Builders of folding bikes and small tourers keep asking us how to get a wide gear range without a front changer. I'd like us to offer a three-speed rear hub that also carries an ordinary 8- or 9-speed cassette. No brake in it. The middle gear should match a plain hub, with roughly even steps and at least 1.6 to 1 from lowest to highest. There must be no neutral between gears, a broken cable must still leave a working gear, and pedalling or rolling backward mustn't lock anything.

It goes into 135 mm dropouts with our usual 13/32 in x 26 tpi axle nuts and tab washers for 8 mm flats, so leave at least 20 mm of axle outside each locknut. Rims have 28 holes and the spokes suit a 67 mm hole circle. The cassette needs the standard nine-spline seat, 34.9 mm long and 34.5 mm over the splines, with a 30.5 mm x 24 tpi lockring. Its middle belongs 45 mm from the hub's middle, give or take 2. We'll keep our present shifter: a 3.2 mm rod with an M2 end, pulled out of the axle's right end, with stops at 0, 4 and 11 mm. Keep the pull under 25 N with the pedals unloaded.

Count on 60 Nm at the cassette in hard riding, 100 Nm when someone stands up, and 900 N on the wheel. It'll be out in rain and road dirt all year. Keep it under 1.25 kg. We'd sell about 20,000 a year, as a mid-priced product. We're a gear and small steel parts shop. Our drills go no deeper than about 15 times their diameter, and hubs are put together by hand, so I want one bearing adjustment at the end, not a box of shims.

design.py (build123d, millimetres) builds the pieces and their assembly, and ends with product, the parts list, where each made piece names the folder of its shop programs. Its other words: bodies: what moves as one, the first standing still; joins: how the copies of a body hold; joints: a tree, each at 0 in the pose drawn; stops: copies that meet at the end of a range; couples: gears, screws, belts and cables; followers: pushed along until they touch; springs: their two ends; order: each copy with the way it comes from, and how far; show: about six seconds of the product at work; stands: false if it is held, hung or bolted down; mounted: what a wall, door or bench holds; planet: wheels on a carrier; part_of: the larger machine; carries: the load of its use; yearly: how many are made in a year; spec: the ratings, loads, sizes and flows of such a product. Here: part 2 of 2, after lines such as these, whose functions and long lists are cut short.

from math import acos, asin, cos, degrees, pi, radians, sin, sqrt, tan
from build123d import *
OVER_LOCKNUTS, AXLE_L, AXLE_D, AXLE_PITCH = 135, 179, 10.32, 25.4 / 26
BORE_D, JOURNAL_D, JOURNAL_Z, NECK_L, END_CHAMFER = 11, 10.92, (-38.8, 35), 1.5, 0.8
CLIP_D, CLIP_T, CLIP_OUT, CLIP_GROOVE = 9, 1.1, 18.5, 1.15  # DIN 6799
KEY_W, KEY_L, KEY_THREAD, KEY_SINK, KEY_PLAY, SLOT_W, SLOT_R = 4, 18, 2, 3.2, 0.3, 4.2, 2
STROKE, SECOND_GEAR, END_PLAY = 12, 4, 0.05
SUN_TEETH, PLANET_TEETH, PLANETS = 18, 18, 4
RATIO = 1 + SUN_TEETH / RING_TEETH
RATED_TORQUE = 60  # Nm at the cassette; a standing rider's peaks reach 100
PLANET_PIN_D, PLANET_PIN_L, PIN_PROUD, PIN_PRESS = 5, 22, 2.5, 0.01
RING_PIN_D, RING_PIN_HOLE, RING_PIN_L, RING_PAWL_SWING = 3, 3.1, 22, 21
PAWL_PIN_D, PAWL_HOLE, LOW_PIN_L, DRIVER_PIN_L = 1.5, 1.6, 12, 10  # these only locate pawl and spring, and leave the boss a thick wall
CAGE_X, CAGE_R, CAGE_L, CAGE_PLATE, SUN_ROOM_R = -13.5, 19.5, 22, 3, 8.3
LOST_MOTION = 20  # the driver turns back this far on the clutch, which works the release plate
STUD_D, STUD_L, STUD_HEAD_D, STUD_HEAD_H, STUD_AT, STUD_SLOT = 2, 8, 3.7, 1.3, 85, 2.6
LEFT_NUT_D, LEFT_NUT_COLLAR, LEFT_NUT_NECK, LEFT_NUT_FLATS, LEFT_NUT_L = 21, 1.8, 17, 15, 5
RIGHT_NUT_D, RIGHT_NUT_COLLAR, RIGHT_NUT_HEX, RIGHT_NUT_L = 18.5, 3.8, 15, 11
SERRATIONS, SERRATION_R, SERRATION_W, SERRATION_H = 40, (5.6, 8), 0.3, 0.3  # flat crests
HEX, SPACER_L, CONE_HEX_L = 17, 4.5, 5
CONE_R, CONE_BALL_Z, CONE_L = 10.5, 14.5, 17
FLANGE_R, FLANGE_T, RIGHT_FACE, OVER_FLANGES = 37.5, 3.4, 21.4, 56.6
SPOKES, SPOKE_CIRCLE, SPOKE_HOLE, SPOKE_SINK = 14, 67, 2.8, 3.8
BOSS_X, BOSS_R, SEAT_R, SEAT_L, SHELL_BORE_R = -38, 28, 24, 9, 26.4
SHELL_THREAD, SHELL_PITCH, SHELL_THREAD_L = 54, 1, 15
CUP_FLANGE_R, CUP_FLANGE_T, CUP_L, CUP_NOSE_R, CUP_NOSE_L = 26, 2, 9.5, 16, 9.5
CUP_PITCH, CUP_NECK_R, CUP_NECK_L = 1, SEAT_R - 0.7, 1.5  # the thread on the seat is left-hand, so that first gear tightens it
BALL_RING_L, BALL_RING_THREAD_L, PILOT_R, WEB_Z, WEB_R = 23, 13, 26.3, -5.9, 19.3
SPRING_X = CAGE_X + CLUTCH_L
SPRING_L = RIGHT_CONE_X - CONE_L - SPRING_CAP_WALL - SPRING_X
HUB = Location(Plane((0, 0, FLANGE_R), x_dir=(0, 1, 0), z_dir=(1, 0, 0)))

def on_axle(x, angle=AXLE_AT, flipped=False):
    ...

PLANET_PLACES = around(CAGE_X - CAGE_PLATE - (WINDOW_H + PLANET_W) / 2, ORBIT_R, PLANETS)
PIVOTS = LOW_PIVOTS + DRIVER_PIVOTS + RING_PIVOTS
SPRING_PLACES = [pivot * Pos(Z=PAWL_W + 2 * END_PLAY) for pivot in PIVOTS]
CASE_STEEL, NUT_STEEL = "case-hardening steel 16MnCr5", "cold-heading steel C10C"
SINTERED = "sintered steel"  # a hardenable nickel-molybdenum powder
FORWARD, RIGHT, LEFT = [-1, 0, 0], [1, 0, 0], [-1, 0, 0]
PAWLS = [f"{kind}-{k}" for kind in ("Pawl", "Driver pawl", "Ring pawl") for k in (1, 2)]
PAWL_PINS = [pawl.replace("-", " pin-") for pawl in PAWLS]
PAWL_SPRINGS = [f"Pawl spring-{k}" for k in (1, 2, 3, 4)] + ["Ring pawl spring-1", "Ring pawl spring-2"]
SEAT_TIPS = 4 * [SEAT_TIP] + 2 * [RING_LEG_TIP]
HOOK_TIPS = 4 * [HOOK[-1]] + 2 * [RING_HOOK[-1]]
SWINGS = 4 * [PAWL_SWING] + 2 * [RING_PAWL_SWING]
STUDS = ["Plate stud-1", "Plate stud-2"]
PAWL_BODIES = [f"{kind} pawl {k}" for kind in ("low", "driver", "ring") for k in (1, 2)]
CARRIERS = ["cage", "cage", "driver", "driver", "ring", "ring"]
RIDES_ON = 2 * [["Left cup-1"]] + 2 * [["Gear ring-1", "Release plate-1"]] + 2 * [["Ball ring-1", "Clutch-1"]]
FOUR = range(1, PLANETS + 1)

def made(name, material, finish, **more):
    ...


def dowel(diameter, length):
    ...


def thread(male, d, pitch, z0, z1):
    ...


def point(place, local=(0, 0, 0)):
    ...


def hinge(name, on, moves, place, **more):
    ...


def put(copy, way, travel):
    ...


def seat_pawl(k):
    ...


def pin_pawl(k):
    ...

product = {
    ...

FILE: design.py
    "pieces": {
        **made("Shell", "aluminium 6061-T6", "#17171b anodised", threads=[
            thread(False, SHELL_THREAD, SHELL_PITCH, RIGHT_FACE, RIGHT_FACE - SHELL_THREAD_L),
            thread(False, 2 * SEAT_R, CUP_PITCH, BOSS_X, BOSS_X + SEAT_L)]),  # left-hand
        **made("Axle", CASE_STEEL, "blackened steel", threads=[thread(True, AXLE_D, AXLE_PITCH, end * AXLE_L / 2, z + end * NECK_L) for end, z in zip((-1, 1), JOURNAL_Z)]),
        **made("Left cup", CASE_STEEL, "blackened steel", threads=[thread(True, 2 * SEAT_R, CUP_PITCH, CUP_L - 0.7, CUP_NECK_L)]),  # left-hand
        **made("Ball ring", CASE_STEEL, "blackened steel", threads=[thread(True, SHELL_THREAD, SHELL_PITCH, -BALL_RING_THREAD_L, -2)]),
        **made("Dust ring", "PA6", "black plastic"),
        **made("Driver", CASE_STEEL, "blackened steel"),
        **made("Release plate", "steel DC01", "steel"),
        **made("Planet cage", SINTERED, "steel"),
        **made("Thrust washer", "spring steel", "steel"),
        **made("Planet", CASE_STEEL, "steel"),
        **made("Gear ring", CASE_STEEL, "steel"),
        **made("Pawl", SINTERED, "steel"),
        **made("Driver pawl", SINTERED, "steel"),
        **made("Ring pawl", SINTERED, "steel"),
        **made("Pawl spring", "spring steel", "steel", flexible=True),
        **made("Ring pawl spring", "spring steel", "steel", flexible=True),
        **made("Axle key", SINTERED, "steel"),
        **made("Clutch", SINTERED, "steel"),
        **made("Clutch spring", "spring steel", "steel"),
        **made("Spring cap", "PA6", "black plastic"),
        **made("Cone", CASE_STEEL, "zinc steel", threads=[thread(False, AXLE_D, AXLE_PITCH, 0, CONE_L)]),
        **made("Dust cap", "steel DC01", "zinc steel"),
        **made("Lockwasher", "spring steel", "blackened steel"),
        **made("Spacer nut", NUT_STEEL, "zinc steel", threads=[thread(False, AXLE_D, AXLE_PITCH, 0, SPACER_L)]),
        **made("Left locknut", NUT_STEEL, "blackened steel", threads=[thread(False, AXLE_D, AXLE_PITCH, SERRATION_H, LEFT_NUT_L)]),
        **made("Right locknut", NUT_STEEL, "blackened steel", threads=[thread(False, AXLE_D, AXLE_PITCH, SERRATION_H, RIGHT_NUT_L)]),
        "Circlip": {"bought": f"DIN6799 {CLIP_D}"},
        "Planet pin": dowel(PLANET_PIN_D, PLANET_PIN_L),
        "Pawl pin": dowel(PAWL_PIN_D, LOW_PIN_L),
        "Driver pawl pin": dowel(PAWL_PIN_D, DRIVER_PIN_L),
        "Ring pawl pin": dowel(RING_PIN_D, RING_PIN_L),
        "Plate stud": {"bought": f"grooved pin with round head ISO 8746, {STUD_D} x {STUD_L}", "material": NUT_STEEL, "finish": "steel"},
        "Small ball retainer": {"bought": "caged ball ring, 8 balls of 1/4 in", "material": "bearing steel 100Cr6", "finish": "steel", "grams": 10},
        "Large ball retainer": {"bought": "caged ball ring, 22 balls of 4 mm", "material": "bearing steel 100Cr6", "finish": "steel", "grams": 7},
    },
    "bodies": {
        "axle": ["Axle-1"],
        "shell": ["Shell-1", "Left cup-1", "Ball ring-1", "Dust ring-1"],
        "driver": ["Driver-1", *STUDS, *PAWL_PINS[2:4], *PAWL_SPRINGS[2:4], "Large ball retainer-1"],
        "plate": ["Release plate-1"],
        "cage": ["Planet cage-1", "Thrust washer-1", *[f"Planet pin-{k}" for k in FOUR], *PAWL_PINS[:2], *PAWL_SPRINGS[:2]],
        "ring": ["Gear ring-1", *PAWL_PINS[4:], *PAWL_SPRINGS[4:]],
        "clutch": ["Clutch-1"],
        "key": ["Axle key-1"],
        **{f"planet {k}": [f"Planet-{k}"] for k in FOUR},
        **{body: [copy] for body, copy in zip(PAWL_BODIES, PAWLS)},
    },
    "joins": [
        ["Dust ring-1", "Ball ring-1", "snap"], ["Circlip-1", "Axle-1", "snap"],
        ["Dust cap-1", "Cone-1", "press"], ["Dust cap-2", "Cone-2", "press"],
        *[[f"Planet pin-{k}", "Planet cage-1", "press"] for k in FOUR],
        *[[stud, "Driver-1", "press"] for stud in STUDS],
    ],
    "joints": [
        hinge("cage", "axle", "cage", HUB),
        hinge("cassette", "cage", "driver", HUB, after={"shift": SECOND_GEAR}),
        hinge("release", "driver", "plate", HUB, range=[0, LOST_MOTION], after={"shift": SECOND_GEAR}),
        hinge("ring", "axle", "ring", HUB),
        hinge("wheel", "ring", "shell", HUB),
        *[hinge(f"planet {k}", "cage", f"planet {k}", place) for k, place in zip(FOUR, PLANET_PLACES)],
        # A pawl could fold further; its range is the swing that ratchet and clutch give it
        *[hinge(body, carrier, body, pivot, range=[0, swing]) for body, carrier, pivot, swing in zip(PAWL_BODIES, CARRIERS, PIVOTS, SWINGS)],
        # The bicycle's rod and cable pull the key, and its shifter's detents hold second and first gear against the spring
        {"name": "shift", "type": "slide", "on": "axle", "moves": "key", "at": point(on_axle(CAGE_X)), "axis": RIGHT, "range": [-KEY_PLAY, STROKE]},
        {"name": "clutch", "type": "slide", "on": "plate", "moves": "clutch", "at": point(on_axle(CAGE_X)), "axis": RIGHT, "range": [0, STROKE]},
    ],
    "stops": [{"joint": "shift", "at": -KEY_PLAY, "between": ["Axle key-1", "Planet cage-1"]},
              {"joint": "clutch", "at": 0, "between": ["Clutch-1", "Planet cage-1"]},
              {"joint": "clutch", "at": STROKE, "between": ["Clutch-1", "Driver-1"]},
              *[{"joint": "release", "at": end, "between": ["Clutch-1", "Driver-1"]} for end in (0, LOST_MOTION)]],
    "couples": [
        *[{"follows": f"planet {k}", "drive": "cage", "ratio": SUN_TEETH / PLANET_TEETH, "between": [f"Planet-{k}", "Axle-1"], "planet": True} for k in FOUR],
        {"follows": "ring", "drive": "cage", "ratio": RATIO, "between": ["Gear ring-1", "Planet-1"], "planet": True},
    ],
    "followers": [
        {"joint": "clutch", "between": ["Clutch-1", "Axle key-1"], "toward": -1},
        *[{"joint": body, "between": [copy, *others], "toward": -1} for body, copy, others in zip(PAWL_BODIES, PAWLS, RIDES_ON)],
    ],
    "springs": [
        {"copy": "Clutch spring-1", "from": ["clutch", point(on_axle(SPRING_X))], "to": ["axle", point(on_axle(SPRING_X + SPRING_L))]},
        *[{"copy": PAWL_SPRINGS[k], "from": [CARRIERS[k], point(place, SEAT_TIPS[k])], "to": [PAWL_BODIES[k], point(place, HOOK_TIPS[k])]}
          for k, place in enumerate(SPRING_PLACES)],
    ],
    "order": [
        {"group": "cage", "steps": [
            {"put": ["Planet cage-1"]},
            *[put(f"Planet-{k}", list(place.x_axis.direction), 20) for k, place in zip(FOUR, PLANET_PLACES)],
            *[put(f"Planet pin-{k}", RIGHT, 25) for k in FOUR], *seat_pawl(0), *seat_pawl(1), put("Thrust washer-1", LEFT, 10)]},
        {"group": "driver", "steps": [
            {"put": ["Driver-1"]}, put("Large ball retainer-1", LEFT, 20), *seat_pawl(2), *seat_pawl(3),
            put("Release plate-1", LEFT, 10), *[put(stud, LEFT, 15) for stud in STUDS]]},
        {"group": "ring", "steps": [{"put": ["Gear ring-1"]}, *pin_pawl(4), *pin_pawl(5)]},
        {"group": "shell", "steps": [{"put": ["Shell-1"]}, put("Left cup-1", LEFT, 20)]},
        {"put": ["Axle-1"]},
        put("@cage", LEFT, 90),
        put("Circlip-1", list(-on_axle(0).x_axis.direction), 20),
        {"put": ["Axle key-1"], "path": [[5, 0, 0], list(20 * on_axle(0).y_axis.direction)]},
        put("Clutch-1", RIGHT, 110),
        put("@ring", RIGHT, 120),
        put("Ball ring-1", RIGHT, 95), put("@driver", RIGHT, 95), put("Dust ring-1", RIGHT, 70),
        put("Clutch spring-1", RIGHT, 80), put("Spring cap-1", RIGHT, 60), put("Small ball retainer-2", RIGHT, 55),
        put("Cone-2", RIGHT, 55), put("Dust cap-2", RIGHT, 50), put("Lockwasher-1", RIGHT, 40), put("Right locknut-1", RIGHT, 40),
        put("@shell", LEFT, 115),
        put("Small ball retainer-1", LEFT, 55), put("Cone-1", LEFT, 55), put("Dust cap-1", LEFT, 50),
        put("Spacer nut-1", LEFT, 40), put("Left locknut-1", LEFT, 35),
    ],
    "show": [
        {"move": {"cage": 135}, "seconds": 1.2, "steady": True},  # third gear: the wheel turns 4/3 of the cassette
        {"move": {"cassette": -LOST_MOTION, "release": LOST_MOTION}, "seconds": 0.3},  # back-pedalling folds the driver pawls
        {"move": {"cage": 90, "wheel": 60}, "seconds": 0.5},  # and turns the train backward in the standing wheel
        {"move": {"cassette": 0, "release": 0}, "seconds": 0.3},
        {"move": {"shift": SECOND_GEAR}, "seconds": 0.3},
        {"move": {"cage": 225, "cassette": 45}, "seconds": 1.2, "steady": True},  # second gear: direct
        {"move": {"shift": STROKE}, "seconds": 0.3},
        {"move": {"cage": 360, "cassette": 90, "wheel": 15}, "seconds": 1.2, "steady": True},  # first gear: 3/4
        {"move": {"shift": 0}, "seconds": 0.3},
        {"move": {"wheel": 140}, "seconds": 0.8},  # coasting
    ],
    "spec": {"size": [AXLE_L, 2 * FLANGE_R, 2 * FLANGE_R], "grams": 1095, "mates": [["Shell-1", f"PCD {SPOKE_CIRCLE}"]],
             "loads": [{"joint": "ring", "newton_metres": RATED_TORQUE}, {"joint": "cage", "newton_metres": RATED_TORQUE * RATIO}]},  # in first gear
    "carries": [{"on": ["Shell-1"], "newtons": 900, "way": [0, 0, 1]}],
    "stands": False,
    "mounted": ["Axle-1"],  # the dropouts are clamped against both locknuts, and tab washers hold the flats
}
